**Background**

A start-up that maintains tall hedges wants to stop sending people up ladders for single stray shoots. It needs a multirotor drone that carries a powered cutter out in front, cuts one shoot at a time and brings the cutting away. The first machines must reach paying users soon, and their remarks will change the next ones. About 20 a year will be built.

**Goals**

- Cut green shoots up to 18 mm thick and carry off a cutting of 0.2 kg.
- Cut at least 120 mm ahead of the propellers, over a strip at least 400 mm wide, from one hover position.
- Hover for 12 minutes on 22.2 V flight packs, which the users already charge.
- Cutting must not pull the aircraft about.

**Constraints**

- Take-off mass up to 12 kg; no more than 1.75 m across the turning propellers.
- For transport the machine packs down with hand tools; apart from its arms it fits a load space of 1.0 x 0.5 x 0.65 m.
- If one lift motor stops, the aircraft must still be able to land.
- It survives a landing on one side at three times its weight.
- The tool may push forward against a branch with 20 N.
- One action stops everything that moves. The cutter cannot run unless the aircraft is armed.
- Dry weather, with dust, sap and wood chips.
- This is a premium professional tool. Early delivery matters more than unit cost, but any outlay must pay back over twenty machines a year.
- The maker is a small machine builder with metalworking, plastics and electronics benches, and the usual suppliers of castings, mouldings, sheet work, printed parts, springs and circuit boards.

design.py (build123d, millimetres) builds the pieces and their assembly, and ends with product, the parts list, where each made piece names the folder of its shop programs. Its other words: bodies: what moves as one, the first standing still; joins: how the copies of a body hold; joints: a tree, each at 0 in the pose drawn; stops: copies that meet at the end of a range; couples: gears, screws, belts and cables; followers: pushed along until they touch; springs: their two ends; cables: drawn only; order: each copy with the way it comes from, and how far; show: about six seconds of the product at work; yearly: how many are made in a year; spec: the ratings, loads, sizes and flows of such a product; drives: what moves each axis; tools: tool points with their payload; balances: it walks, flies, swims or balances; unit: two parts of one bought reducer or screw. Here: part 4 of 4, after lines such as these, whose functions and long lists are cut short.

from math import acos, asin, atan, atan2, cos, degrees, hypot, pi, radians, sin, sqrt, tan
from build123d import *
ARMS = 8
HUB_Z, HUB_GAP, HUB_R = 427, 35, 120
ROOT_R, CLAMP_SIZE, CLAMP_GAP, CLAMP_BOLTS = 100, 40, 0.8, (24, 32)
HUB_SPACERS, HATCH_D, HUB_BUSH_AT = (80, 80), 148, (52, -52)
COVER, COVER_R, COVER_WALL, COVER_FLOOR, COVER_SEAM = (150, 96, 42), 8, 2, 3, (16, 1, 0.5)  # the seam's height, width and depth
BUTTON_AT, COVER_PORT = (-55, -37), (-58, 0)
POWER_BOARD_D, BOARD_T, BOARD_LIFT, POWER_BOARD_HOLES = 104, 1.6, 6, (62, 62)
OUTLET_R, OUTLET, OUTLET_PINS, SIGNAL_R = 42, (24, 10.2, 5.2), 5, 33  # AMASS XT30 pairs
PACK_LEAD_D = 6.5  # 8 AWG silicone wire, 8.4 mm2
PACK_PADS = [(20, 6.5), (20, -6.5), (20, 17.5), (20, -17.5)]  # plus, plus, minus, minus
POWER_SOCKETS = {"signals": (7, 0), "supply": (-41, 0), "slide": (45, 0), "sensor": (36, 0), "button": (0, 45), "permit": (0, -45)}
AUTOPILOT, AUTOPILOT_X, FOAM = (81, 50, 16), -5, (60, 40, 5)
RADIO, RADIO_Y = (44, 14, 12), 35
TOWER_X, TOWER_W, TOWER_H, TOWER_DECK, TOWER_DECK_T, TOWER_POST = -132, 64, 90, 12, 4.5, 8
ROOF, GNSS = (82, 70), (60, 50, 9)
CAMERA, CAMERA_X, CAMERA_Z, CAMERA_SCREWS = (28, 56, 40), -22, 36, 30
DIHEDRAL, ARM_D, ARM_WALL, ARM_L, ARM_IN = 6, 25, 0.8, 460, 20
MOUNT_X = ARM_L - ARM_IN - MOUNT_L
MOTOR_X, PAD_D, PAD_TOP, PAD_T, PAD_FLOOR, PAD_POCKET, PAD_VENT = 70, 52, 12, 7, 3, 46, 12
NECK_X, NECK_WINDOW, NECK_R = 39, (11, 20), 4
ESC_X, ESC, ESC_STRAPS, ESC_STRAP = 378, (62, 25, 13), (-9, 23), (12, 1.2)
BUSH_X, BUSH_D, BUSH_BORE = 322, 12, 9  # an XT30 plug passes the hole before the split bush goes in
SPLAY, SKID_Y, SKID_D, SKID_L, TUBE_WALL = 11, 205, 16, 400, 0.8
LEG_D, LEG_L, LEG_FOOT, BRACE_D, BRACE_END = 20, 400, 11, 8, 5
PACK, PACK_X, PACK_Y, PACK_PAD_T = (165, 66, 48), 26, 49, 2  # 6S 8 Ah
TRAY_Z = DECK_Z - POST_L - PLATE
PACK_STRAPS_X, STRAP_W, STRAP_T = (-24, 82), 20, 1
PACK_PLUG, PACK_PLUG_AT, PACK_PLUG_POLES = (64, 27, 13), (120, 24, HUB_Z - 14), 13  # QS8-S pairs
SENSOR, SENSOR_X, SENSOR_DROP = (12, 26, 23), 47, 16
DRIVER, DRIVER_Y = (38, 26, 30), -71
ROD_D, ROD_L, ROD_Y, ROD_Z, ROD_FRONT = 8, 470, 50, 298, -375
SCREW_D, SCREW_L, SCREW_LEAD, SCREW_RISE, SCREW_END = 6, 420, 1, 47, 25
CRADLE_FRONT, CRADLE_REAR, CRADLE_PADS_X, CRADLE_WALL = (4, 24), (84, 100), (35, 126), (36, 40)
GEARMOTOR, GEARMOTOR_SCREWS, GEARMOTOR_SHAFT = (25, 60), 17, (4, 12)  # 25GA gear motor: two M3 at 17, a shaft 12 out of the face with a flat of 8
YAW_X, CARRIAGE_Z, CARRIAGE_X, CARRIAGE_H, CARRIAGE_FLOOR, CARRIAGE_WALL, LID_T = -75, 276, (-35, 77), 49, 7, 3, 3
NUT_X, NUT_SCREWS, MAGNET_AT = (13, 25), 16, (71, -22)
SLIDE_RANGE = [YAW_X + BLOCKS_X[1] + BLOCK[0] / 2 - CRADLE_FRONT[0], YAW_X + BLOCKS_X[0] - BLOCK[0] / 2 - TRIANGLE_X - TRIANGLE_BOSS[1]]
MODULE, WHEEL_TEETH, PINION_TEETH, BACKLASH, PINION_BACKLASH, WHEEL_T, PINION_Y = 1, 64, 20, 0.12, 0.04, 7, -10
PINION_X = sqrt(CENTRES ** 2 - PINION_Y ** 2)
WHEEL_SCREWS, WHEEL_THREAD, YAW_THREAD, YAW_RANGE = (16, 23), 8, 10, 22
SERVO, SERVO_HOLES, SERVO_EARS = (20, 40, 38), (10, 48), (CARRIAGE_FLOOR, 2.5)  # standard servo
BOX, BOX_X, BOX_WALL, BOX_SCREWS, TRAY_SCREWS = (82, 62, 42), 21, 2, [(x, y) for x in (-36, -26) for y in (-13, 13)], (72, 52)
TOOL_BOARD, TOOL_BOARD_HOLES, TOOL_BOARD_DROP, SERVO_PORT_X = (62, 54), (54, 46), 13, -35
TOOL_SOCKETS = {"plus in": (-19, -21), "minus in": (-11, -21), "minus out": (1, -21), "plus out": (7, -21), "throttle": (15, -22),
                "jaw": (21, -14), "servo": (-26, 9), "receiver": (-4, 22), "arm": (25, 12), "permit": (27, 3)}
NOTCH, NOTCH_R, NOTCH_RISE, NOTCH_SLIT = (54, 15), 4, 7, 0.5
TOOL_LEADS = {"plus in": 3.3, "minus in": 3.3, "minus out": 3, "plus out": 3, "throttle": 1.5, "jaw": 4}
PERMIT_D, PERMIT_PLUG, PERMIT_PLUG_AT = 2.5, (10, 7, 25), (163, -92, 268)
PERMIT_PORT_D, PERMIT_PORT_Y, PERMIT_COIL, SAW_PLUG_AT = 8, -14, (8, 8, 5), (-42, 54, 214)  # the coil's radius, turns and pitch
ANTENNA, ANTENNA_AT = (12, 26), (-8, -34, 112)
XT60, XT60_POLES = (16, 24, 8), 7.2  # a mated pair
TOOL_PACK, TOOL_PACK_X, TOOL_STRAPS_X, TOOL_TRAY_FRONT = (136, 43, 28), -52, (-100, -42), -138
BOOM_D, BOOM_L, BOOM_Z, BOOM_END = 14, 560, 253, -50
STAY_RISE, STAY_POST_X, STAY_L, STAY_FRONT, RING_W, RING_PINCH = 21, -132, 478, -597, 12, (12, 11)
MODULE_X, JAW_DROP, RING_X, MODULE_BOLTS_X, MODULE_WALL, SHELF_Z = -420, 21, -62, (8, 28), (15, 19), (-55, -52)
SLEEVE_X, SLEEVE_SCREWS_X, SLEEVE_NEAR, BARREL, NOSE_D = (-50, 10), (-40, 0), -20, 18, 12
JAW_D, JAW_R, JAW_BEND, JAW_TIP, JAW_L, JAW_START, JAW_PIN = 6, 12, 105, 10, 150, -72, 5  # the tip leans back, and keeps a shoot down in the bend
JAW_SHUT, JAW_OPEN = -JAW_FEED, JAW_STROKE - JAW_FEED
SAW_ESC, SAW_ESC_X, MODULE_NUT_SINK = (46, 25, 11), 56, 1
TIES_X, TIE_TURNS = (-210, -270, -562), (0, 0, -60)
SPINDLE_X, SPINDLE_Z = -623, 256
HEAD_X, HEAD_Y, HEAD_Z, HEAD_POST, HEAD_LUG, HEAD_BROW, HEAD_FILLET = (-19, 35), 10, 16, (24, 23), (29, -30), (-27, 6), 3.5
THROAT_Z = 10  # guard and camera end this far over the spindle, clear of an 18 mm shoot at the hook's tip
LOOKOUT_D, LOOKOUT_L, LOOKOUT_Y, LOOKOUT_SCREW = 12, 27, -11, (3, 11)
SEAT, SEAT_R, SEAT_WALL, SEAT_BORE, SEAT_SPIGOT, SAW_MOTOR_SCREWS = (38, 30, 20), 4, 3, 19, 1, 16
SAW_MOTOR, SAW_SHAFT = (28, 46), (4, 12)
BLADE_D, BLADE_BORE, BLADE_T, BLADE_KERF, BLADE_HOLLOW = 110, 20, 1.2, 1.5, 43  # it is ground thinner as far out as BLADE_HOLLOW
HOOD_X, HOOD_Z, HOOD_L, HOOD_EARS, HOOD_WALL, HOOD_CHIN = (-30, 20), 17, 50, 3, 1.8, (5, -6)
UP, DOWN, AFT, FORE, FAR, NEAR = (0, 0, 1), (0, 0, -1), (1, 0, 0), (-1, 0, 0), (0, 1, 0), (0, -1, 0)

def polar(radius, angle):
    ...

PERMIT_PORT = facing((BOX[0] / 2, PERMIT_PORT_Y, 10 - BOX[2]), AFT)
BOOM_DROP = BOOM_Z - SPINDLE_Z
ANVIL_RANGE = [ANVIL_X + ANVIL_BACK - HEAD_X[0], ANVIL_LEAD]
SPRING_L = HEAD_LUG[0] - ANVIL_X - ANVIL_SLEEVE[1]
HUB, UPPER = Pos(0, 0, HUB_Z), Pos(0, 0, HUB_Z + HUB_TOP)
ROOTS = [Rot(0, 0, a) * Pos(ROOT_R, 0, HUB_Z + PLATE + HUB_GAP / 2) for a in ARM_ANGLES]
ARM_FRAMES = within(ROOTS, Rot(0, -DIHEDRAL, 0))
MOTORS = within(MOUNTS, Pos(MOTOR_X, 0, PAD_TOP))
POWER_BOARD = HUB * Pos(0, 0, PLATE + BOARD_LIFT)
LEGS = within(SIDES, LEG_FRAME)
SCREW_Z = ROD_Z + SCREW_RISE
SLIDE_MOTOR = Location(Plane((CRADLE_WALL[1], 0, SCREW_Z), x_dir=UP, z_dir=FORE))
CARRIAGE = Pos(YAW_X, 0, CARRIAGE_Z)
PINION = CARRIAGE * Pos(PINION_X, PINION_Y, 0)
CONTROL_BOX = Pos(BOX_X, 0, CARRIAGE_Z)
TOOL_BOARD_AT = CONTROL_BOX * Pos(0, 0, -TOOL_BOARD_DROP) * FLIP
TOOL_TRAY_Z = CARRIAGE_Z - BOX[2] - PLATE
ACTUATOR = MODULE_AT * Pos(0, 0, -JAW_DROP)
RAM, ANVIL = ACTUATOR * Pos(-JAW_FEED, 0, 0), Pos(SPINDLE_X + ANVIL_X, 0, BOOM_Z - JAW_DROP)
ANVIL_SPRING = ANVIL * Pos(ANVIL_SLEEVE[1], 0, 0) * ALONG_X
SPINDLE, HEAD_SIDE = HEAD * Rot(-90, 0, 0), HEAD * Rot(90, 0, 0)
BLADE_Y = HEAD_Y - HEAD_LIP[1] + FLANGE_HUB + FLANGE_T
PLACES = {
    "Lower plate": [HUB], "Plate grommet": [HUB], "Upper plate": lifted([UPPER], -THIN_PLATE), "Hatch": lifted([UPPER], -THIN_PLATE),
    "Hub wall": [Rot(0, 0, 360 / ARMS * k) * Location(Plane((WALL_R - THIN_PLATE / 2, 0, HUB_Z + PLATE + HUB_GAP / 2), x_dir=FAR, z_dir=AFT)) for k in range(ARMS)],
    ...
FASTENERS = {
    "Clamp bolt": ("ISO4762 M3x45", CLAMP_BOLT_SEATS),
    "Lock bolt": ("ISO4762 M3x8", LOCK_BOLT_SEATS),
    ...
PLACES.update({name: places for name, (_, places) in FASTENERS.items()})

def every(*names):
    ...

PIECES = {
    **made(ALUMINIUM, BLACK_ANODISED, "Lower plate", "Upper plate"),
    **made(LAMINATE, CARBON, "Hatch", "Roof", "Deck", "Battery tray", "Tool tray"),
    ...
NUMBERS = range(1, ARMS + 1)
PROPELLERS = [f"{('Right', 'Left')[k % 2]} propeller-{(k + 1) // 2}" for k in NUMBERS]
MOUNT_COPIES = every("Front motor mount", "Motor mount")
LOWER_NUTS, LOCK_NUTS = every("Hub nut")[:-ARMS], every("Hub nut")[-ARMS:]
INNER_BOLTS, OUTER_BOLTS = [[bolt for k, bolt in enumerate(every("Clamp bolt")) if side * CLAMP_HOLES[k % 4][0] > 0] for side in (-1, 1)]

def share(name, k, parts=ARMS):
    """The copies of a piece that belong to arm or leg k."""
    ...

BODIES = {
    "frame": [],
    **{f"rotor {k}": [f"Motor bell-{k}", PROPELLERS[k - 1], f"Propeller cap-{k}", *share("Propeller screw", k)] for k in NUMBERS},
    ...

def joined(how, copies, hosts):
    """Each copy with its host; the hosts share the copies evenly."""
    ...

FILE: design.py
# Medium threadlocker goes on every screw that has no locking nut and is not tapped into plastic.
JOINS = [
    *joined("clamp", MOUNT_COPIES, every("Arm tube")), *joined("clamp", every("Root clamp"), every("Arm tube")),
    *joined("snap", every("Cable bush"), every("Arm tube", "Lower plate")), *joined("glue", every("Tube plug"), every("Arm tube")),
    *joined("press", LOWER_NUTS, ["Lower plate-1"]), *joined("press", LOCK_NUTS, ["Upper plate-1"]),
    *joined("tie", every("Arm strap"), every("Arm tube")), *joined("tie", every("Arm strap"), every("Speed controller")),
    *joined("press", every("Tower nut"), ["Upper plate-1"]), *joined("solder", every("Outlet plug"), ["Power board-1"]), *joined("glue", every("Plate grommet", "Hub wall"), ["Lower plate-1"]),
    *joined("glue", every("Foam pad", "Receiver", "Telemetry radio"), ["Hatch-1"]), ["Flight controller-1", "Foam pad-1", "glue"],
    ["Satellite receiver-1", "Roof-1", "glue"], *joined("glue", every("Pack plug"), ["Plug holder-1"]), ["Current sensor-1", "Lower plate-1", "glue"],
    *joined("glue", every("Slide driver", "Home switch", "Pack pad"), ["Battery tray-1"]),
    *joined("tie", every("Pack strap"), every("Flight pack")), *joined("tie", every("Pack strap"), ["Battery tray-1"]),
    *joined("clamp", every("Leg collar"), every("Leg")), *joined("glue", every("Skid cap"), every("Skid")),
    *joined("press", every("Cradle insert"), ["Cradle-1"]), *joined("press", every("Rod insert"), ["Cradle-1", "Triangle-1"]),
    ["Hanger insert-1", "Triangle-1", "press"], ["Screw bearing outer-1", "Triangle-1", "glue"],
    *joined("press", every("Block insert"), ["Carriage-1"]), *joined("press", every("Lid insert"), ["Carriage lid-1"]), ["Home magnet-1", "Carriage lid-1", "glue"],
    *joined("press", every("Box insert"), ["Control box-1"]), *joined("glue", every("Tool receiver", "Box grommet"), ["Control box-1"]), ["Tool plug-1", "Tool tray-1", "glue"],
    ["Cord grip-1", "Control box-1", "snap"], ["Stop pin-1", "Yaw wheel-1", "press"],
    *joined("tie", every("Tool strap"), ["Tool pack-1"]), *joined("tie", every("Tool strap"), ["Tool tray-1"]),
    *joined("press", every("Yaw bearing outer"), ["Yaw housing-1"]), *joined("press", every("Saw bearing outer"), ["Head block-1"]),
    *joined("clamp", every("Boom block", "Module collar", "Stay post"), ["Boom-1"]), *joined("tie", every("Cable tie"), ["Boom-1"]),
    *joined("press", every("Sleeve insert"), ["Actuator sleeve-1"]), ["Saw controller-1", "Module frame-1", "glue"], ["Head block-1", "Boom-1", "glue"],
]


def direction(place, way):
    return [round(v, 5) for v in (place * Pos(*way)).position - place.position]


def joint(name, kind, on, moves, place, way=UP, **more):
    return {"name": name, "type": kind, "on": on, "moves": moves, "at": list(place.position), "axis": direction(place, way), **more}


# The slide ends on its blocks, the yaw on its pin
JOINTS = [
    *[joint(f"rotor {k}", "hinge", "frame", f"rotor {k}", MOTORS[k - 1]) for k in NUMBERS],
    joint("slide", "slide", "frame", "carriage", Pos(YAW_X, 0, ROD_Z), FORE, range=SLIDE_RANGE),
    joint("lead screw", "hinge", "frame", "lead screw", SLIDE_MOTOR),
    joint("yaw", "hinge", "carriage", "boom", CARRIAGE, range=[-YAW_RANGE, YAW_RANGE]),
    joint("pinion", "hinge", "carriage", "pinion", PINION),
    joint("jaw", "slide", "boom", "jaw", ACTUATOR, FORE, range=[JAW_SHUT, JAW_OPEN]),
    joint("anvil", "slide", "boom", "anvil", ANVIL, FORE, range=ANVIL_RANGE),
    joint("spindle", "hinge", "boom", "spindle", SPINDLE),
]

# Rotors: 0.028 N m/A, 25 A at the peak. Slide: 0.04 N m on a 1 mm lead at 0.3; its driver is limited to 0.064 N m. Yaw: 3.2 to 1 at 0.9, rated at a third of the servo's stall.
# Spindle: 0.017 N m/A, 32 A at the peak; its controller brakes it electrically.
DRIVES = [
    *[{"joint": f"rotor {k}", "by": [f"Motor stator-{k}", f"Motor bell-{k}"], "rated": 0.45, "peak": 0.7, "speed": 36000, "brake": False} for k in NUMBERS],
    {"joint": "slide", "by": ["Slide motor-1", "Slide motor shaft-1"], "rated": 75, "peak": 120, "speed": 15, "brake": False},
    {"joint": "yaw", "by": ["Yaw servo-1", "Servo spline-1"], "rated": 6.7, "peak": 20, "speed": 30, "brake": False},
    {"joint": "jaw", "by": ["Jaw actuator-1", "Actuator ram-1"], "rated": 50, "peak": 100, "speed": 20, "brake": False},
    {"joint": "spindle", "by": ["Saw motor-1", "Saw motor bell-1"], "rated": 0.3, "peak": 0.55, "speed": 36000, "brake": False},
]


def stop(body, point, way, place=Location()):
    return [body, [round(v, 2) for v in (place * Pos(*point)).position], direction(place, Vector(way).normalized())]


def lead(d, colour, body, *stops, place=Location()):
    """stops: (point, direction), or (body, point, direction) where the cable passes to another body."""
    return {"d": d, "finish": f"{colour} rubber", "through": [stop(*((body, *s)[-3:]), place) for s in stops]}


def arm_leads(k):
    root, arm = ROOTS[k], ARM_FRAMES[k]
    plug, esc_in, esc_out, esc_z = OUTLET_R - 2 + OUTLET[0] - ROOT_R, ESC_X - ESC[0] / 2, ESC_X + ESC[0] / 2, -ARM_D / 2 - 8
    board_z, neck = BOARD_LIFT + BOARD_T - HUB_GAP / 2, MOUNT_X + NECK_X - 2

    def inside(d, colour, start, y, z, bush_x, bush_y):
        wire = lead(d, colour, "frame", ((-10, y, z), AFT), ((30, y, z), AFT), ((bush_x - 14, bush_y, 3), AFT), ((bush_x, bush_y, -11), DOWN),
                    ((bush_x + 13, 2 * bush_y, esc_z - 4), AFT), ((esc_in, 2 * bush_y, esc_z - 2), AFT), place=arm)
        return {**wire, "through": [stop("frame", *s, root) for s in start] + wire["through"]}

    supply = [inside(3.5, colour, [((plug, 2.5 * side, board_z + OUTLET[2] / 2), AFT)], 4.5 * side, -3, BUSH_X + 1, 1.8 * side) for colour, side in (("red", 1), ("black", -1))]
    signal = inside(1.5, "white", [((SIGNAL_R - ROOT_R, 0, board_z), UP), ((SIGNAL_R - ROOT_R + 14, 3, 4), AFT)], 5, 3, BUSH_X - 2.5, 0)
    phases = [lead(3.2, "black", "frame", ((esc_out, y, esc_z), AFT), ((neck - 12, y, esc_z), AFT), ((neck, y, esc_z + 12), UP), ((neck, y, PAD_TOP - 7), UP),
                   ((MOUNT_X + MOTOR_X - 22.2, y, PAD_TOP + 3), AFT), place=arm) for y in (-3.4, 0, 3.4)]
    return [*supply, signal, *phases]


def pack_leads(pad, colour):
    """From the pack's end up to its plug, and from the plug forward to the board; the two plus leads pass the current sensor."""
    (x, y), (plug, centre, z), reach, run = pad, PACK_PLUG_AT, PACK_PLUG[0] / 2, HUB_Z - SENSOR_DROP
    side = y / abs(y)
    pole = side * (centre + PACK_PLUG_POLES / 2 * (-1 if colour == "red" else 1))
    return [lead(PACK_LEAD_D, colour, "frame", ((PACK_X + PACK[0] / 2, pole + side * 12, z - 50), AFT), ((plug + reach, pole + side * 6, z - 50), AFT),
                 ((plug + reach + 25, pole + side * 3, z - 25), UP), ((plug + reach, pole, z), FORE)),
            lead(PACK_LEAD_D, colour, "frame", ((plug - reach, pole, z), FORE), ((SENSOR_X + SENSOR[0] / 2 - 1, y, run), FORE), ((x + SENSOR_DROP, y, run), FORE),
                 ((x, y, HUB_Z), UP), ((x, y, POWER_BOARD.position.Z), UP))]


def power_socket(name):
    return *POWER_SOCKETS[name], POWER_BOARD.position.Z + BOARD_T


def tool_socket(name):
    return tuple((TOOL_BOARD_AT * Pos(*TOOL_SOCKETS[name], BOARD_T)).position)


def from_box(name, lane, z):
    """Down from the tool board, out through the grommet, and forward in a lane beside the box."""
    (x, y, _), wall, rise = tool_socket(name), BOX[1] / 2, CARRIAGE_Z - BOX[2] + NOTCH_RISE
    return [("carriage", *spot) for spot in ((tool_socket(name), DOWN), ((x, y, rise + wall - y), DOWN), ((x, wall, rise), FAR), ((x - lane, wall + lane, z), (-1, 0, -0.15)))]


def to_module(name, start, lane, y, z, *rest):
    """A slack loop past the yaw joint, then through the ties under the boom; y and z are its place in the ties."""
    return lead(TOOL_LEADS[name], YELLOW, "boom", *start, ("carriage", (-108, 16 + lane, 214), (-1, -0.3, 0)), ((-165, 8 + 1.5 * y, 240 + z), (-1, -0.3, 0.5)),
                *[((x, y, BOOM_Z + z), FORE) for x in TIES_X[:2]], *rest)


def to_saw_controller(name, start, lane, y, z):
    return to_module(name, start, lane, y, z, *[((SAW_ESC_REAR + x, y + 1.5, SAW_ESC_Z + z + 10.5), FORE) for x in (3, 0)])


def saw_supply(name, side, lane, y, z):
    """It parts at the saw plug, so that the boom comes off without unsoldering."""
    pole = lambda end: ("carriage", Vector(SAW_PLUG_AT) + (end * XT60[1] / 2, side * XT60_POLES / 2, 0), FORE)
    return [lead(TOOL_LEADS[name], YELLOW, "carriage", *from_box(name, lane, 232), pole(1)), to_saw_controller(name, [pole(-1)], lane, y, z)]


def in_last_tie(y, z):
    return tuple((PLACES["Cable tie"][-1] * Pos(0, y, z)).position)


def saw_phase(k, y, z):
    """A hanging loop from the controller, then along the boom and in under the hood; y and z are its place in the tie."""
    off, motor = 3.2 * k, -HEAD_Y - SEAT[2] - 5
    return lead(3, YELLOW, "boom", ((SAW_ESC_FRONT, off - 3, SAW_ESC_Z - 2), (-1, 0, -0.5)), ((-464, off - 8, 146), FORE), ((-509, off - 16, 192), UP), ((-508, off - 17, 218), UP),
                (Vector(in_last_tie(y, z)) + (26, -2, -1), FORE), (in_last_tie(y, z), FORE), ((-588, -24, SPINDLE_Z - 3 - off), (-1, -1, 0.1)),
                ((SPINDLE_X + HOOD_X[1], motor, SPINDLE_Z - 1.5 - off), (-1, -0.1, 0)), ((SPINDLE_X + SAW_MOTOR[0] / 2, motor, SPINDLE_Z - 1.5 - off), FORE))


def through_hub_bush(x, y):
    return [((HUB_BUSH_AT[0] + x, HUB_BUSH_AT[1] + y, z), DOWN) for z in (HUB_Z + 10, HUB_Z - 1)]


def permit_cord():
    """A coiled cord from the frame to the carriage; its 0.4 m of coil follow the slide's whole travel."""
    (radius, turns, pitch), grip = PERMIT_COIL, (CONTROL_BOX * PERMIT_PORT).position
    axis = Location(Plane(grip + (18 + turns * pitch, -radius, -radius), z_dir=FORE, x_dir=UP))
    coil = [stop("frame" if k < 2 * turns else "carriage", (*polar(radius, 90 * k), pitch * k / 4), (*polar(radius, 90 * k + 90), pitch / (2 * pi)), axis) for k in range(4 * turns + 1)]
    ends = lead(PERMIT_D, "black", "carriage", ("frame", PERMIT_PLUG_AT, DOWN), (grip + (4, 0, 0), FORE), (grip - (4, 0, 0), FORE),
                (Vector(tool_socket("permit")) - (0, 2, 7), (0, 0.5, 1)), (tool_socket("permit"), UP))
    return {**ends, "through": ends["through"][:1] + coil + ends["through"][1:]}


YELLOW = "#d8cf7a"
AUTOPILOT_Z, AUTOPILOT_FRONT, AUTOPILOT_REAR = UPPER.position.Z + FOAM[2] + 9, AUTOPILOT_X - AUTOPILOT[0] / 2, AUTOPILOT_X + AUTOPILOT[0] / 2
AUTOPILOT_TOP, COVER_TOP = UPPER.position.Z + FOAM[2] + AUTOPILOT[2], UPPER.position.Z + COVER[2]
SAW_ESC_Z, SAW_ESC_REAR, SAW_ESC_FRONT = BOOM_Z + SHELF_Z[0] - 6.5, MODULE_X + SAW_ESC_X + SAW_ESC[0] / 2, MODULE_X + SAW_ESC_X - SAW_ESC[0] / 2

# Supply rails
#   22.2 V, 60 A in hover, 128 A rated and 200 A peak: two flight packs, each with a 110 A plug and 8.4 mm2 leads, through the current sensor to the power board.
#     Rotors 1-8: XT30 outlet, 2.5 mm2 pair inside the arm, 40 A controller, three phase leads; throttle by the white wire.
#     Slide: 2 A fuse on the power board, four-core lead (supply, command), servo driver, six-core lead to motor and encoder; the home switch goes to the driver.
#   5 V, 2 x 2 A: two converters on the power board, to the flight controller, which feeds the radios, the satellite receiver and the camera; the current sensor hangs on the board.
#   14.8 V, 18 A rated and 32 A peak: tool pack, XT60 plug, 30 A fuse and power transistor on the tool board.
#     Spindle: yellow 2 mm2 pair with its XT60 plug and throttle wire, 40 A controller with brake, three yellow 2 mm2 phase leads. The controller's 5 V outlet feeds the head camera.
#     Jaw: DRV8871 bridge, held to the actuator's 0.67 A, yellow five-core cable (motor and potentiometer).
#     Yaw: 5 A fuse, three leads to the servo.
#   5 V, 2 A: converter on the tool board, for the microcontroller and the tool's receiver.
# Stop: the safety button latches, and stops all twelve drives. One pole cuts the flight controller's outputs, and so the rotors and the slide.
#   The other lies in the permit loop that feeds the tool's power transistor: arming switch, coiled cord, button, and a relay that only an armed flight controller closes.
#   If the button, a disarm, a failsafe or a torn cord opens the loop, the saw is braked at once, and a second later the transistor cuts saw, jaw and yaw
CABLES = [
    *[wire for k in range(ARMS) for wire in arm_leads(k)],
    *[wire for pad, colour in zip(PACK_PADS, ("red", "red", "black", "black")) for wire in pack_leads(pad, colour)],
    lead(3, "grey", "frame", (power_socket("signals"), UP), ((26, 0, 457), AFT), ((43, 0, 457), AFT), ((55.5, 0, 469.5), UP), ((43, 0, AUTOPILOT_Z), FORE), ((AUTOPILOT_REAR, 0, AUTOPILOT_Z), FORE)),
    lead(3, "red", "frame", (power_socket("supply"), UP), ((-51, 0, 455), (-1, 0, 1)), ((-61, 0, 469), UP), ((AUTOPILOT_FRONT, 0, AUTOPILOT_Z), AFT)),
    lead(2.5, "black", "frame", (power_socket("sensor"), UP), ((40, -16, 456), (0.3, -1, 0)), ((47, -38, 454), (0.2, -1, -0.3)), *through_hub_bush(-1, 2.2),
         ((49, -38, 415), FAR), ((SENSOR_X, -SENSOR[1] / 2, HUB_Z - 6), FAR)),
    lead(3, "black", "frame", (power_socket("slide"), UP), ((48, -16, 455), (0.2, -1, 0)), ((53, -40, 453), (0.1, -1, -0.3)), *through_hub_bush(2.2, 0), ((72, -60, 409), (1, -0.6, 0)),
         ((120, -95, 398), (1, -0.6, -1.5)), ((152, -94, 305), (0.2, 0.1, -1)), ((134, -86, 284), FORE), ((113, -81, 305), UP),
         ((PACK_STRAPS_X[1] + DRIVER[0] / 2, DRIVER_Y, 326), FORE)),
    lead(PERMIT_D, "black", "frame", (power_socket("permit"), UP), ((14, -48, 455), (1, -0.2, 0)), ((38, -53, 453), (1, -0.1, -0.3)), *through_hub_bush(-1, -2.2),
         ((68, -66, 408), (1, -0.6, 0)), ((122, -101, 400), (1, -0.4, -1.2)), (Vector(PERMIT_PLUG_AT) + (0, 0, PERMIT_PLUG[2]), DOWN)),
    permit_cord(),
    lead(3, "black", "frame", ((74, DRIVER_Y + DRIVER[1] / 2, 322), FAR), ((82, -28, 316), (1, 2, -0.3)), ((CRADLE_WALL[1] + GEARMOTOR[1] - 5, 0, SCREW_Z - GEARMOTOR[0] / 2), UP)),
    lead(2.5, "black", "frame", ((YAW_X + MAGNET_AT[0] + 5, MAGNET_AT[1] - 1, TRAY_Z - 5), AFT), ((20, -26, 334), (1, 0, -1)), ((44, -30, 319), AFT), ((68, DRIVER_Y + DRIVER[1] / 2, 322), NEAR)),
    *[lead(2.5, "grey", "frame", ((side * 10, side * RADIO_Y, UPPER.position.Z + RADIO[2]), UP), ((side * 10, side * RADIO_Y, AUTOPILOT_TOP), UP), ((side * 10, side * 26, AUTOPILOT_TOP + 9), (0, -side, 0)),
           ((side * 10, side * 17, AUTOPILOT_TOP), DOWN)) for side in (-1, 1)],
    lead(2.5, "red", "frame", ((BUTTON_AT[0] + 1.5, BUTTON_AT[1], COVER_TOP - 19), DOWN), ((BUTTON_AT[0] + 1, -28, AUTOPILOT_Z), FAR), ((AUTOPILOT_FRONT, -18, AUTOPILOT_Z), AFT)),
    lead(PERMIT_D, "black", "frame", ((BUTTON_AT[0] - 1.5, BUTTON_AT[1], COVER_TOP - 19), DOWN), ((-60, -24, 477), (-0.2, 1, -0.3)), ((-65, -5, 466), (0, 0.7, -1)),
         ((-55, 18, 456), (0.8, 1, 0)), ((-14, 44, 455), (1, 0.2, 0)), (power_socket("button"), DOWN)),
    lead(2.5, "red", "frame", ((TOWER_X + GNSS[0] / 2, -2, 565), AFT), ((-82, -2, 552), (0.4, 0, -1)), ((-68, -2, 528), (1, 0, -1)), ((COVER_PORT[0], -2, COVER_TOP), DOWN), ((-40, -2, AUTOPILOT_TOP), DOWN)),
    lead(2.5, "red", "frame", ((TOWER_X + CAMERA_X + CAMERA[0] / 2, 2, 526), AFT), ((-76, 2, 526), AFT), ((COVER_PORT[0], 2, COVER_TOP), DOWN), ((-40, 2, AUTOPILOT_TOP), DOWN)),
    *[lead(3, colour, "carriage", ((-70 - 8 * n, -TOOL_PACK[1] / 2, 212), NEAR), ((-88 - 6 * n, -36 + 3 * n, 214 - 4 * n), FORE), ((-114, -34 + 3 * n, 221), (-1, 0, 0.3)),
           ((TOOL_TRAY_FRONT + 5 + 7 * n, -12, TOOL_TRAY_Z - 4), FAR)) for n, colour in enumerate(("red", "black"))],
    *[lead(TOOL_LEADS[name], colour, "carriage", *from_box(name, 12 + 4 * n, 238), ((-110, 29 + 4 * n, TOOL_TRAY_Z - 4), FORE), ((TOOL_TRAY_FRONT + 12 - 7 * n, 12, TOOL_TRAY_Z - 4), NEAR))
      for n, (colour, name) in enumerate((("red", "plus in"), ("black", "minus in")))],
    *saw_supply("minus out", -1, 21, -3.6, -9.2), *saw_supply("plus out", 1, 24.5, -1.9, -12.4),
    to_saw_controller("throttle", from_box("throttle", 27.5, 232), 28.5, -0.6, -8.6),
    to_module("jaw", from_box("jaw", 31, 232), 32.5, 2.6, -10.5, ((-316, 8, 195), (-1, 0, -1.2)), ((-356, 6, 174), (-1, 0, -0.25)), ((-440, 0, 161), FORE), ((-490, -14, 194), UP),
              ((-472, -6, BOOM_Z - JAW_DROP - BARREL / 2), (0.5, 0.2, 1))),
    saw_phase(-1, -3.1, -9.2), saw_phase(0, 0, -12.5), saw_phase(1, 3.1, -9.2),
    lead(2, "white", "boom", ((SPINDLE_X + HEAD_BROW[0] - 7, LOOKOUT_Y, SPINDLE_Z + THROAT_Z + LOOKOUT_D + 1), UP), ((-648, -13, 287), AFT), ((-606, -14, 279), (1, 0, -0.4)),
         ((-582, -13, 260), (1, 0.2, -1)), (in_last_tie(0, -8.6), AFT), ((-500, -12, 252), AFT), ((-452, -10, 260), (1, 0.2, 0.8)), ((-422, 8, 287), (1, 0.6, 0)),
         ((-398, 24, 262), DOWN), ((-400, 24, 205), DOWN), ((SAW_ESC_FRONT + 10, SAW_ESC[1] / 2, SAW_ESC_Z - 2), NEAR)),
    *[lead(1.2, colour, "carriage", ((YAW_X + PINION_X + SERVO[0] / 2, y, CARRIAGE_Z + 32), AFT), ((BOX_X + SERVO_PORT_X, y, CARRIAGE_Z + 22), DOWN), ((BOX_X + SERVO_PORT_X, y, 252), DOWN),
           ((BOX_X + SERVO_PORT_X + 4.5, y - 4.5, 245.5), (1, -1, 0)), (Vector(tool_socket("servo")) + (0, y, -9), UP), (Vector(tool_socket("servo")) + (0, y, 0), UP))
      for colour, y in (("red", 2), ("brown", 0), ("orange", -2))],
    *[lead(1.2, colour, "carriage", ((BOX_X + 5, -38 + x, 247), FORE), ((BOX_X - 6 + x, -BOX[1] / 2, 247), FAR), (Vector(tool_socket("receiver")) + (x, 0, -7), UP),
           (Vector(tool_socket("receiver")) + (x, 0, 0), UP)) for colour, x in (("red", -2), ("black", 0), ("white", 2))],
    *[lead(1.5, "red", "carriage", ((BOX_X + BOX[0] / 2 - 18, 3 * y, 242), FORE), ((39, 2 * y - 4, 246), (0, -1, 1)), (Vector(tool_socket("arm")) + (0, y, -4), UP),
           (Vector(tool_socket("arm")) + (0, y, 0), UP)) for y in (-1, 1)],
    lead(4, "black", "carriage", ((BOX_X + 12, -36, CARRIAGE_Z - 40), DOWN), ((-6, -36, 190), (-0.2, 0, -1)), (ANTENNA_AT, DOWN)),
]


# ---------------------------------------------------------------- order of assembly
def put(copies, way, travel):
    return [{"put": copies if isinstance(copies, list) else [copies], "from": list(way), "travel": travel}]


def fit(copies, travel=None, way=UP):
    """Each copy comes in along an axis of its own place; those that come the same way share a step."""
    steps = {}
    for copy in copies:
        name, _, number = copy.rpartition("-")
        length = travel or float((FASTENERS[name][0].split("x") + [8])[1]) + 2
        steps.setdefault((tuple(direction(PLACES[name][int(number) - 1], way)), length), []).append(copy)
    return [step for (axis, length), together in steps.items() for step in put(together, axis, length)]


def screw(*names):
    return [step for name in names for step in fit(every(name))]


def wind(copies):
    return [{"put": copies, "in_place": "wound"}]


def group(name, first, steps, way, travel):
    """Builds a group aside, and puts it in."""
    return [{"group": name, "steps": [{"put": first if isinstance(first, list) else [first]}, *steps]}, *put("@" + name, way, travel)]


def arm_steps(k):
    frame = ARM_FRAMES[k - 1]
    return group(f"arm {k}", f"Arm tube-{k}", [
        *fit([f"Cable bush-{k}"], 10, DOWN), *fit([f"Tube plug-{k}"], 20), *fit([MOUNT_COPIES[k - 1]], 40, AFT), *fit(share("Pinch screw", k)),
        *put([f"Motor base-{k}", f"Motor stator-{k}", f"Motor bell-{k}"], direction(frame, UP), 20), *fit(share("Motor screw", k)),
        *fit([f"Speed controller-{k}"], 20, DOWN), *wind(share("Arm strap", k))], direction(frame, AFT), CLAMP_SIZE + 10)


def leg_steps(k):
    frame, bolts, nuts = LEGS[k - 1], share("Brace bolt", k, 2), share("Brace nut", k, 2)
    along = lambda copies, travel: [step for copy, way in zip(copies, (FORE, AFT)) for step in put(copy, direction(frame, way), travel)]
    drop = lambda copies: [step for copy, side in zip(copies, (-1, 1)) for step in put(copy, direction(frame, (side * 0.7, 0, 0.7)), 30)]
    return group(f"leg {k}", f"Skid-{k}", [
        *fit([f"Tee-{k}"], SKID_L / 2 + 30, AFT), *along(share("Skid clamp", k, 2), 140), *along(share("Skid cap", k, 2), 40),
        *fit(share("Skid bolt", k, 2)), *fit(share("Skid nut", k, 2)), *fit([f"Leg-{k}"], 40),
        *fit([f"Leg clamp-{k}"], LEG_L), *fit([f"Leg collar-{k}"], LEG_L), *fit(share("Leg bolt", k, 2)[:2]), *fit(share("Leg nut", k, 2)[:2]),
        *drop(share("Short brace", k, 2)), *drop(share("Long brace", k, 2)), *fit(bolts), *fit(nuts)], direction(frame, DOWN), 60) + \
        fit(share("Leg bolt", k, 2)[2:]) + fit(share("Leg nut", k, 2)[2:])


HEAD_STEPS = [
    *put(["Saw bearing outer-2", "Saw bearing inner-2"], NEAR, 30), *put("Arbor spacer-1", NEAR, 30), *put(["Saw bearing outer-1", "Saw bearing inner-1"], NEAR, 20),
    *put("Arbor-1", NEAR, 60), *put("Guard-1", FAR, 40), *screw("Guard screw"), *put("Inner flange-1", FAR, 40), *put("Saw blade-1", FAR, 30),
    *put("Outer flange-1", FAR, 20), *fit(["Blade nut-1"], 15), *put("Arbor hub-1", NEAR, 15), *fit(["Arbor screw-1"]), *put("Oldham disc-1", NEAR, 10),
    *group("saw drive", "Motor seat-1", [*put(["Saw motor-1", "Saw motor bell-1"], NEAR, 20), *screw("Saw motor screw"), *put("Motor hub-1", FAR, 25), *fit(["Arbor screw-2"], 20)], NEAR, 30),
    *screw("Seat screw"), *put("Motor hood-1", NEAR, 60), *fit(every("Hood screw"), 90), *put("Head camera-1", FORE, 40), *screw("Head camera screw")]
BOOM_STEPS = [
    *group("module", "Module frame-1", [
        *group("sleeve", "Actuator sleeve-1", screw("Sleeve insert"), NEAR, 40), *screw("Sleeve screw"),
        *put(["Jaw actuator-1", "Actuator ram-1"], AFT, 190), *screw("Actuator screw"), *put("Saw controller-1", DOWN, 20)], AFT, 450),
    *screw("Module bolt", "Module nut"), *put("Module collar-1", FORE, 150),
    *group("head", "Head block-1", HEAD_STEPS, FORE, 40), *screw("Head bolt"), *put("Anvil-1", DOWN, 50), *put("Anvil spring-1", DOWN, 20),
    *put("Jaw-1", FORE, 200), *screw("Jaw screw"), *put("Stay-1", AFT, 20), *put(["Stay nut-1"], AFT, STAY_L), *put(["Stay nut-2"], AFT, 30),
    *put("Stay post-1", AFT, 100), *put("Stay nut-3", AFT, 12), *screw("Ring bolt", "Ring nut"), *wind(every("Cable tie"))]
CARRIAGE_STEPS = [
    *screw("Block insert"),
    *group("yaw bearing", "Yaw housing-1", [*put(["Yaw bearing outer-1", "Yaw bearing inner-1"], UP, 40), *put("Yaw spacer-1", UP, 40),
                                            *put(["Yaw bearing outer-2", "Yaw bearing inner-2"], UP, 15)], UP, 60), *screw("Housing screw"),
    *group("boom root", "Boom block-1", [*group("wheel", "Yaw wheel-1", screw("Stop pin"), UP, 15), *put("Yaw shaft-1", UP, 20), *screw("Wheel screw")], DOWN, 50),
    *put("Yaw washer-1", UP, 30), *screw("Yaw screw"), *put(["Yaw servo-1", "Servo spline-1"], UP, 70), *screw("Servo screw"),
    *put("Pinion-1", DOWN, 20), *screw("Pinion screw"),
    *group("control box", "Control box-1", [*screw("Box insert"), *put("Tool board-1", DOWN, 40), *screw("Tool board screw"),
                                            *fit(["Arming switch-1"], 20, DOWN), *fit(["Panel nut-2"], 20), *fit(["Cord grip-1"], 10), *put("Tool receiver-1", NEAR, 15)], DOWN, 30), *screw("Box screw"),
    *group("lid", "Carriage lid-1", [*screw("Lid insert", "Home magnet"), *put("Lead nut-1", FORE, 20), *screw("Lead nut screw")], UP, 20), *screw("Lid screw"),
    *fit(every("Block shim"), 10), *fit(every("Linear block"), 15), *screw("Block screw"), *put("Front plate-1", FORE, 10), *screw("Front screw"),
    *group("boom", "Boom-1", BOOM_STEPS, FORE, 70), *screw("Boom pinch screw"),
    *put("Box grommet-1", DOWN, 20), *put("Tool tray-1", DOWN, 15), *screw("Tool tray screw"), *put("Tool plug-1", DOWN, 15), *put("Tool pack-1", DOWN, 20), *wind(every("Tool strap"))]

# Each lead is laid and plugged in as its unit goes on, before the plate or cover above it; cables have no steps of their own
ORDER = [
    {"put": ["Lower plate-1"]}, *fit(LOWER_NUTS), *put("Plate grommet-1", UP, 10), *put(every("Cable bush")[ARMS:], DOWN, 10),
    *group("gear beam", "Gear beam-1", fit(every("Leg socket"), 45, NEAR), DOWN, 30), *screw("Beam bolt", "Beam nut"),
    *put("Bar-1", DOWN, 20), *put(every("Bar clamp"), DOWN, 25), *screw("Bar bolt", "Bar nut"), *put("Bar cap-1", FORE, 50),
    *put(every("Hub spacer")[:4], UP, 20), *put(every("Hub spacer")[4:] + every("Rear post"), DOWN, 20), *screw("Spacer screw"), *put(every("Board spacer"), UP, 15),
    *group("pack plugs", "Plug holder-1", put(every("Pack plug"), UP, 20), DOWN, 20), *screw("Holder screw"), *put("Current sensor-1", DOWN, 15),
    *group("power board", "Power board-1", put(every("Outlet plug"), UP, 10), UP, 50), *screw("Board bolt", "Board nut"),
    *put(every("Root clamp"), UP, 20), *put(every("Hub wall"), UP, 50), *group("upper plate", "Upper plate-1", screw("Tower nut") + fit(LOCK_NUTS), UP, 30), *fit(INNER_BOLTS),
    *[step for k in NUMBERS for step in arm_steps(k)], *put(every("Arm lock"), UP, 12), *screw("Lock bolt"), *fit(OUTER_BOLTS), *put("Tower-1", UP, 20), *screw("Tower bolt"),
    *group("avionics", "Hatch-1", [*put(every("Foam pad", "Receiver", "Telemetry radio"), UP, 15), *put("Flight controller-1", UP, 20)], UP, 20),
    *group("cover", "Hub cover-1", [*fit(["Safety button-1"], 20, DOWN), *fit(["Panel nut-1"], 10)], UP, 50), *fit(every("Cover screw"), 60),
    *put("Camera-1", FORE, 40), *screw("Camera screw"), *put("Roof-1", UP, 15), *screw("Roof screw"), *put("Satellite receiver-1", UP, 15),
    *group("deck", "Deck-1", [*put(every("Tray post"), DOWN, 15), *screw("Post screw")], DOWN, 50), *screw("Deck screw"),
    *group("slide", "Cradle-1", [
        *screw("Cradle insert"), *fit(every("Rod insert")[:2]), {"put": ["Slide motor-1", "Slide motor shaft-1"], "path": [[19, 0, 0], [0, 0, 40]]}, *screw("Slide motor screw"),
        *put("Coupling-1", FORE, 20), *put("Lead screw-1", FORE, 20), *screw("Coupling screw"), *put(every("Guide rod"), FORE, 110), *fit(every("Rod screw")[:2]),
        *group("tray", "Battery tray-1", put(every("Slide driver", "Home switch"), DOWN, 15), UP, 50), *screw("Cradle screw"), *put(every("Pack pad"), UP, 10)], DOWN, 40), *screw("Tray screw"),
    *group("carriage", "Carriage-1", CARRIAGE_STEPS, FORE, 480), *put("Screw collar-1", FORE, 50),
    *group("triangle", "Triangle-1", [*fit(every("Rod insert")[2:]), *screw("Hanger insert"), *put(["Screw bearing outer-1", "Screw bearing inner-1"], FORE, 12)], FORE, 50),
    *put("Screw collar-2", FORE, 30), *screw("Collar screw"), *fit(every("Rod screw")[2:]), *put("Hanger-1", NEAR, 20), *screw("Hanger screw"),
    *leg_steps(1), *leg_steps(2), *put(every("Flight pack"), AFT, 220), *wind(every("Pack strap")), *put(every("Antenna", "Saw plug", "Permit plug"), DOWN, 10),
    *fit(PROPELLERS, 15), *fit(every("Propeller cap"), 10), *screw("Propeller screw"),
]


def flying(turns, **moves):
    return {**{f"rotor {k}": 360 * turns * (1 if k % 2 else -1) for k in NUMBERS}, **moves}


product = {
    "name": "Hedge-trimming octocopter",
    "yearly": 20,
    "pieces": PIECES,
    "bodies": BODIES,
    "joins": JOINS,
    "joints": JOINTS,
    "couples": [{"follows": "lead screw", "drive": "slide", "ratio": -360 / SCREW_LEAD, "between": ["Lead screw-1", "Lead nut-1"], "unit": True},
                {"follows": "pinion", "drive": "yaw", "ratio": -WHEEL_TEETH / PINION_TEETH, "between": ["Pinion-1", "Yaw wheel-1"]}],
    "stops": [{"joint": "slide", "at": SLIDE_RANGE[0], "between": ["Linear block-2", "Cradle-1"]},
              {"joint": "slide", "at": SLIDE_RANGE[1], "between": ["Linear block-1", "Triangle-1"]},
              *[{"joint": "yaw", "at": side * YAW_RANGE, "between": ["Stop pin-1", "Carriage-1"]} for side in (-1, 1)],
              *[{"joint": "anvil", "at": end, "between": ["Anvil-1", "Head block-1"]} for end in ANVIL_RANGE],
              {"joint": "jaw", "at": JAW_SHUT, "between": ["Actuator ram-1", "Jaw actuator-1"]}],
    "followers": [{"joint": "anvil", "between": ["Anvil-1", "Jaw-1"], "toward": 1}],
    "springs": [{"copy": "Anvil spring-1", "from": ["anvil", list(ANVIL_SPRING.position)], "to": ["boom", list((ANVIL_SPRING * Pos(0, 0, SPRING_L)).position)]}],
    "drives": DRIVES,
    # The payload is a cutting clamped between jaw and anvil, which take shoots to 18 mm
    "tools": [{"on": "Head block-1", "at": [SPINDLE_X - sqrt((BLADE_D / 2) ** 2 - (JAW_DROP - BOOM_DROP - JAW_R) ** 2), BLADE_Y, BOOM_Z - JAW_DROP + JAW_R], "payload_kg": 0.2}],
    "balances": True,
    "cables": CABLES,
    "order": ORDER,
    "show": [{"move": flying(2, slide=240, jaw=JAW_OPEN), "seconds": 1.6, "steady": True},
             {"move": flying(3, yaw=15, spindle=720), "seconds": 0.8, "steady": True},
             {"move": flying(4, jaw=JAW_SHUT, spindle=2160), "seconds": 0.9, "steady": True},
             {"move": flying(5, yaw=-15, jaw=JAW_OPEN, spindle=3600), "seconds": 1, "steady": True},
             {"move": flying(6, jaw=JAW_SHUT, spindle=5040), "seconds": 0.9, "steady": True},
             {"move": flying(8, yaw=0, slide=0, spindle=5400), "seconds": 1.4, "steady": True}],
    "spec": {"grams": 9800, "volts": 22.2, "watts": 1200, "run_hours": 0.2,
             "loads": [{"on": "Motor mount-1", "newtons": 28, "way": list(UP), "at": list(MOTORS[2].position)},  # a rotor's full thrust
                       {"on": "Jaw-1", "newtons": 100, "way": list(FORE)},  # the actuator stalled on a shoot
                       {"on": "Head block-1", "newtons": 20, "way": list(AFT)}]},  # the feed against a branch
}
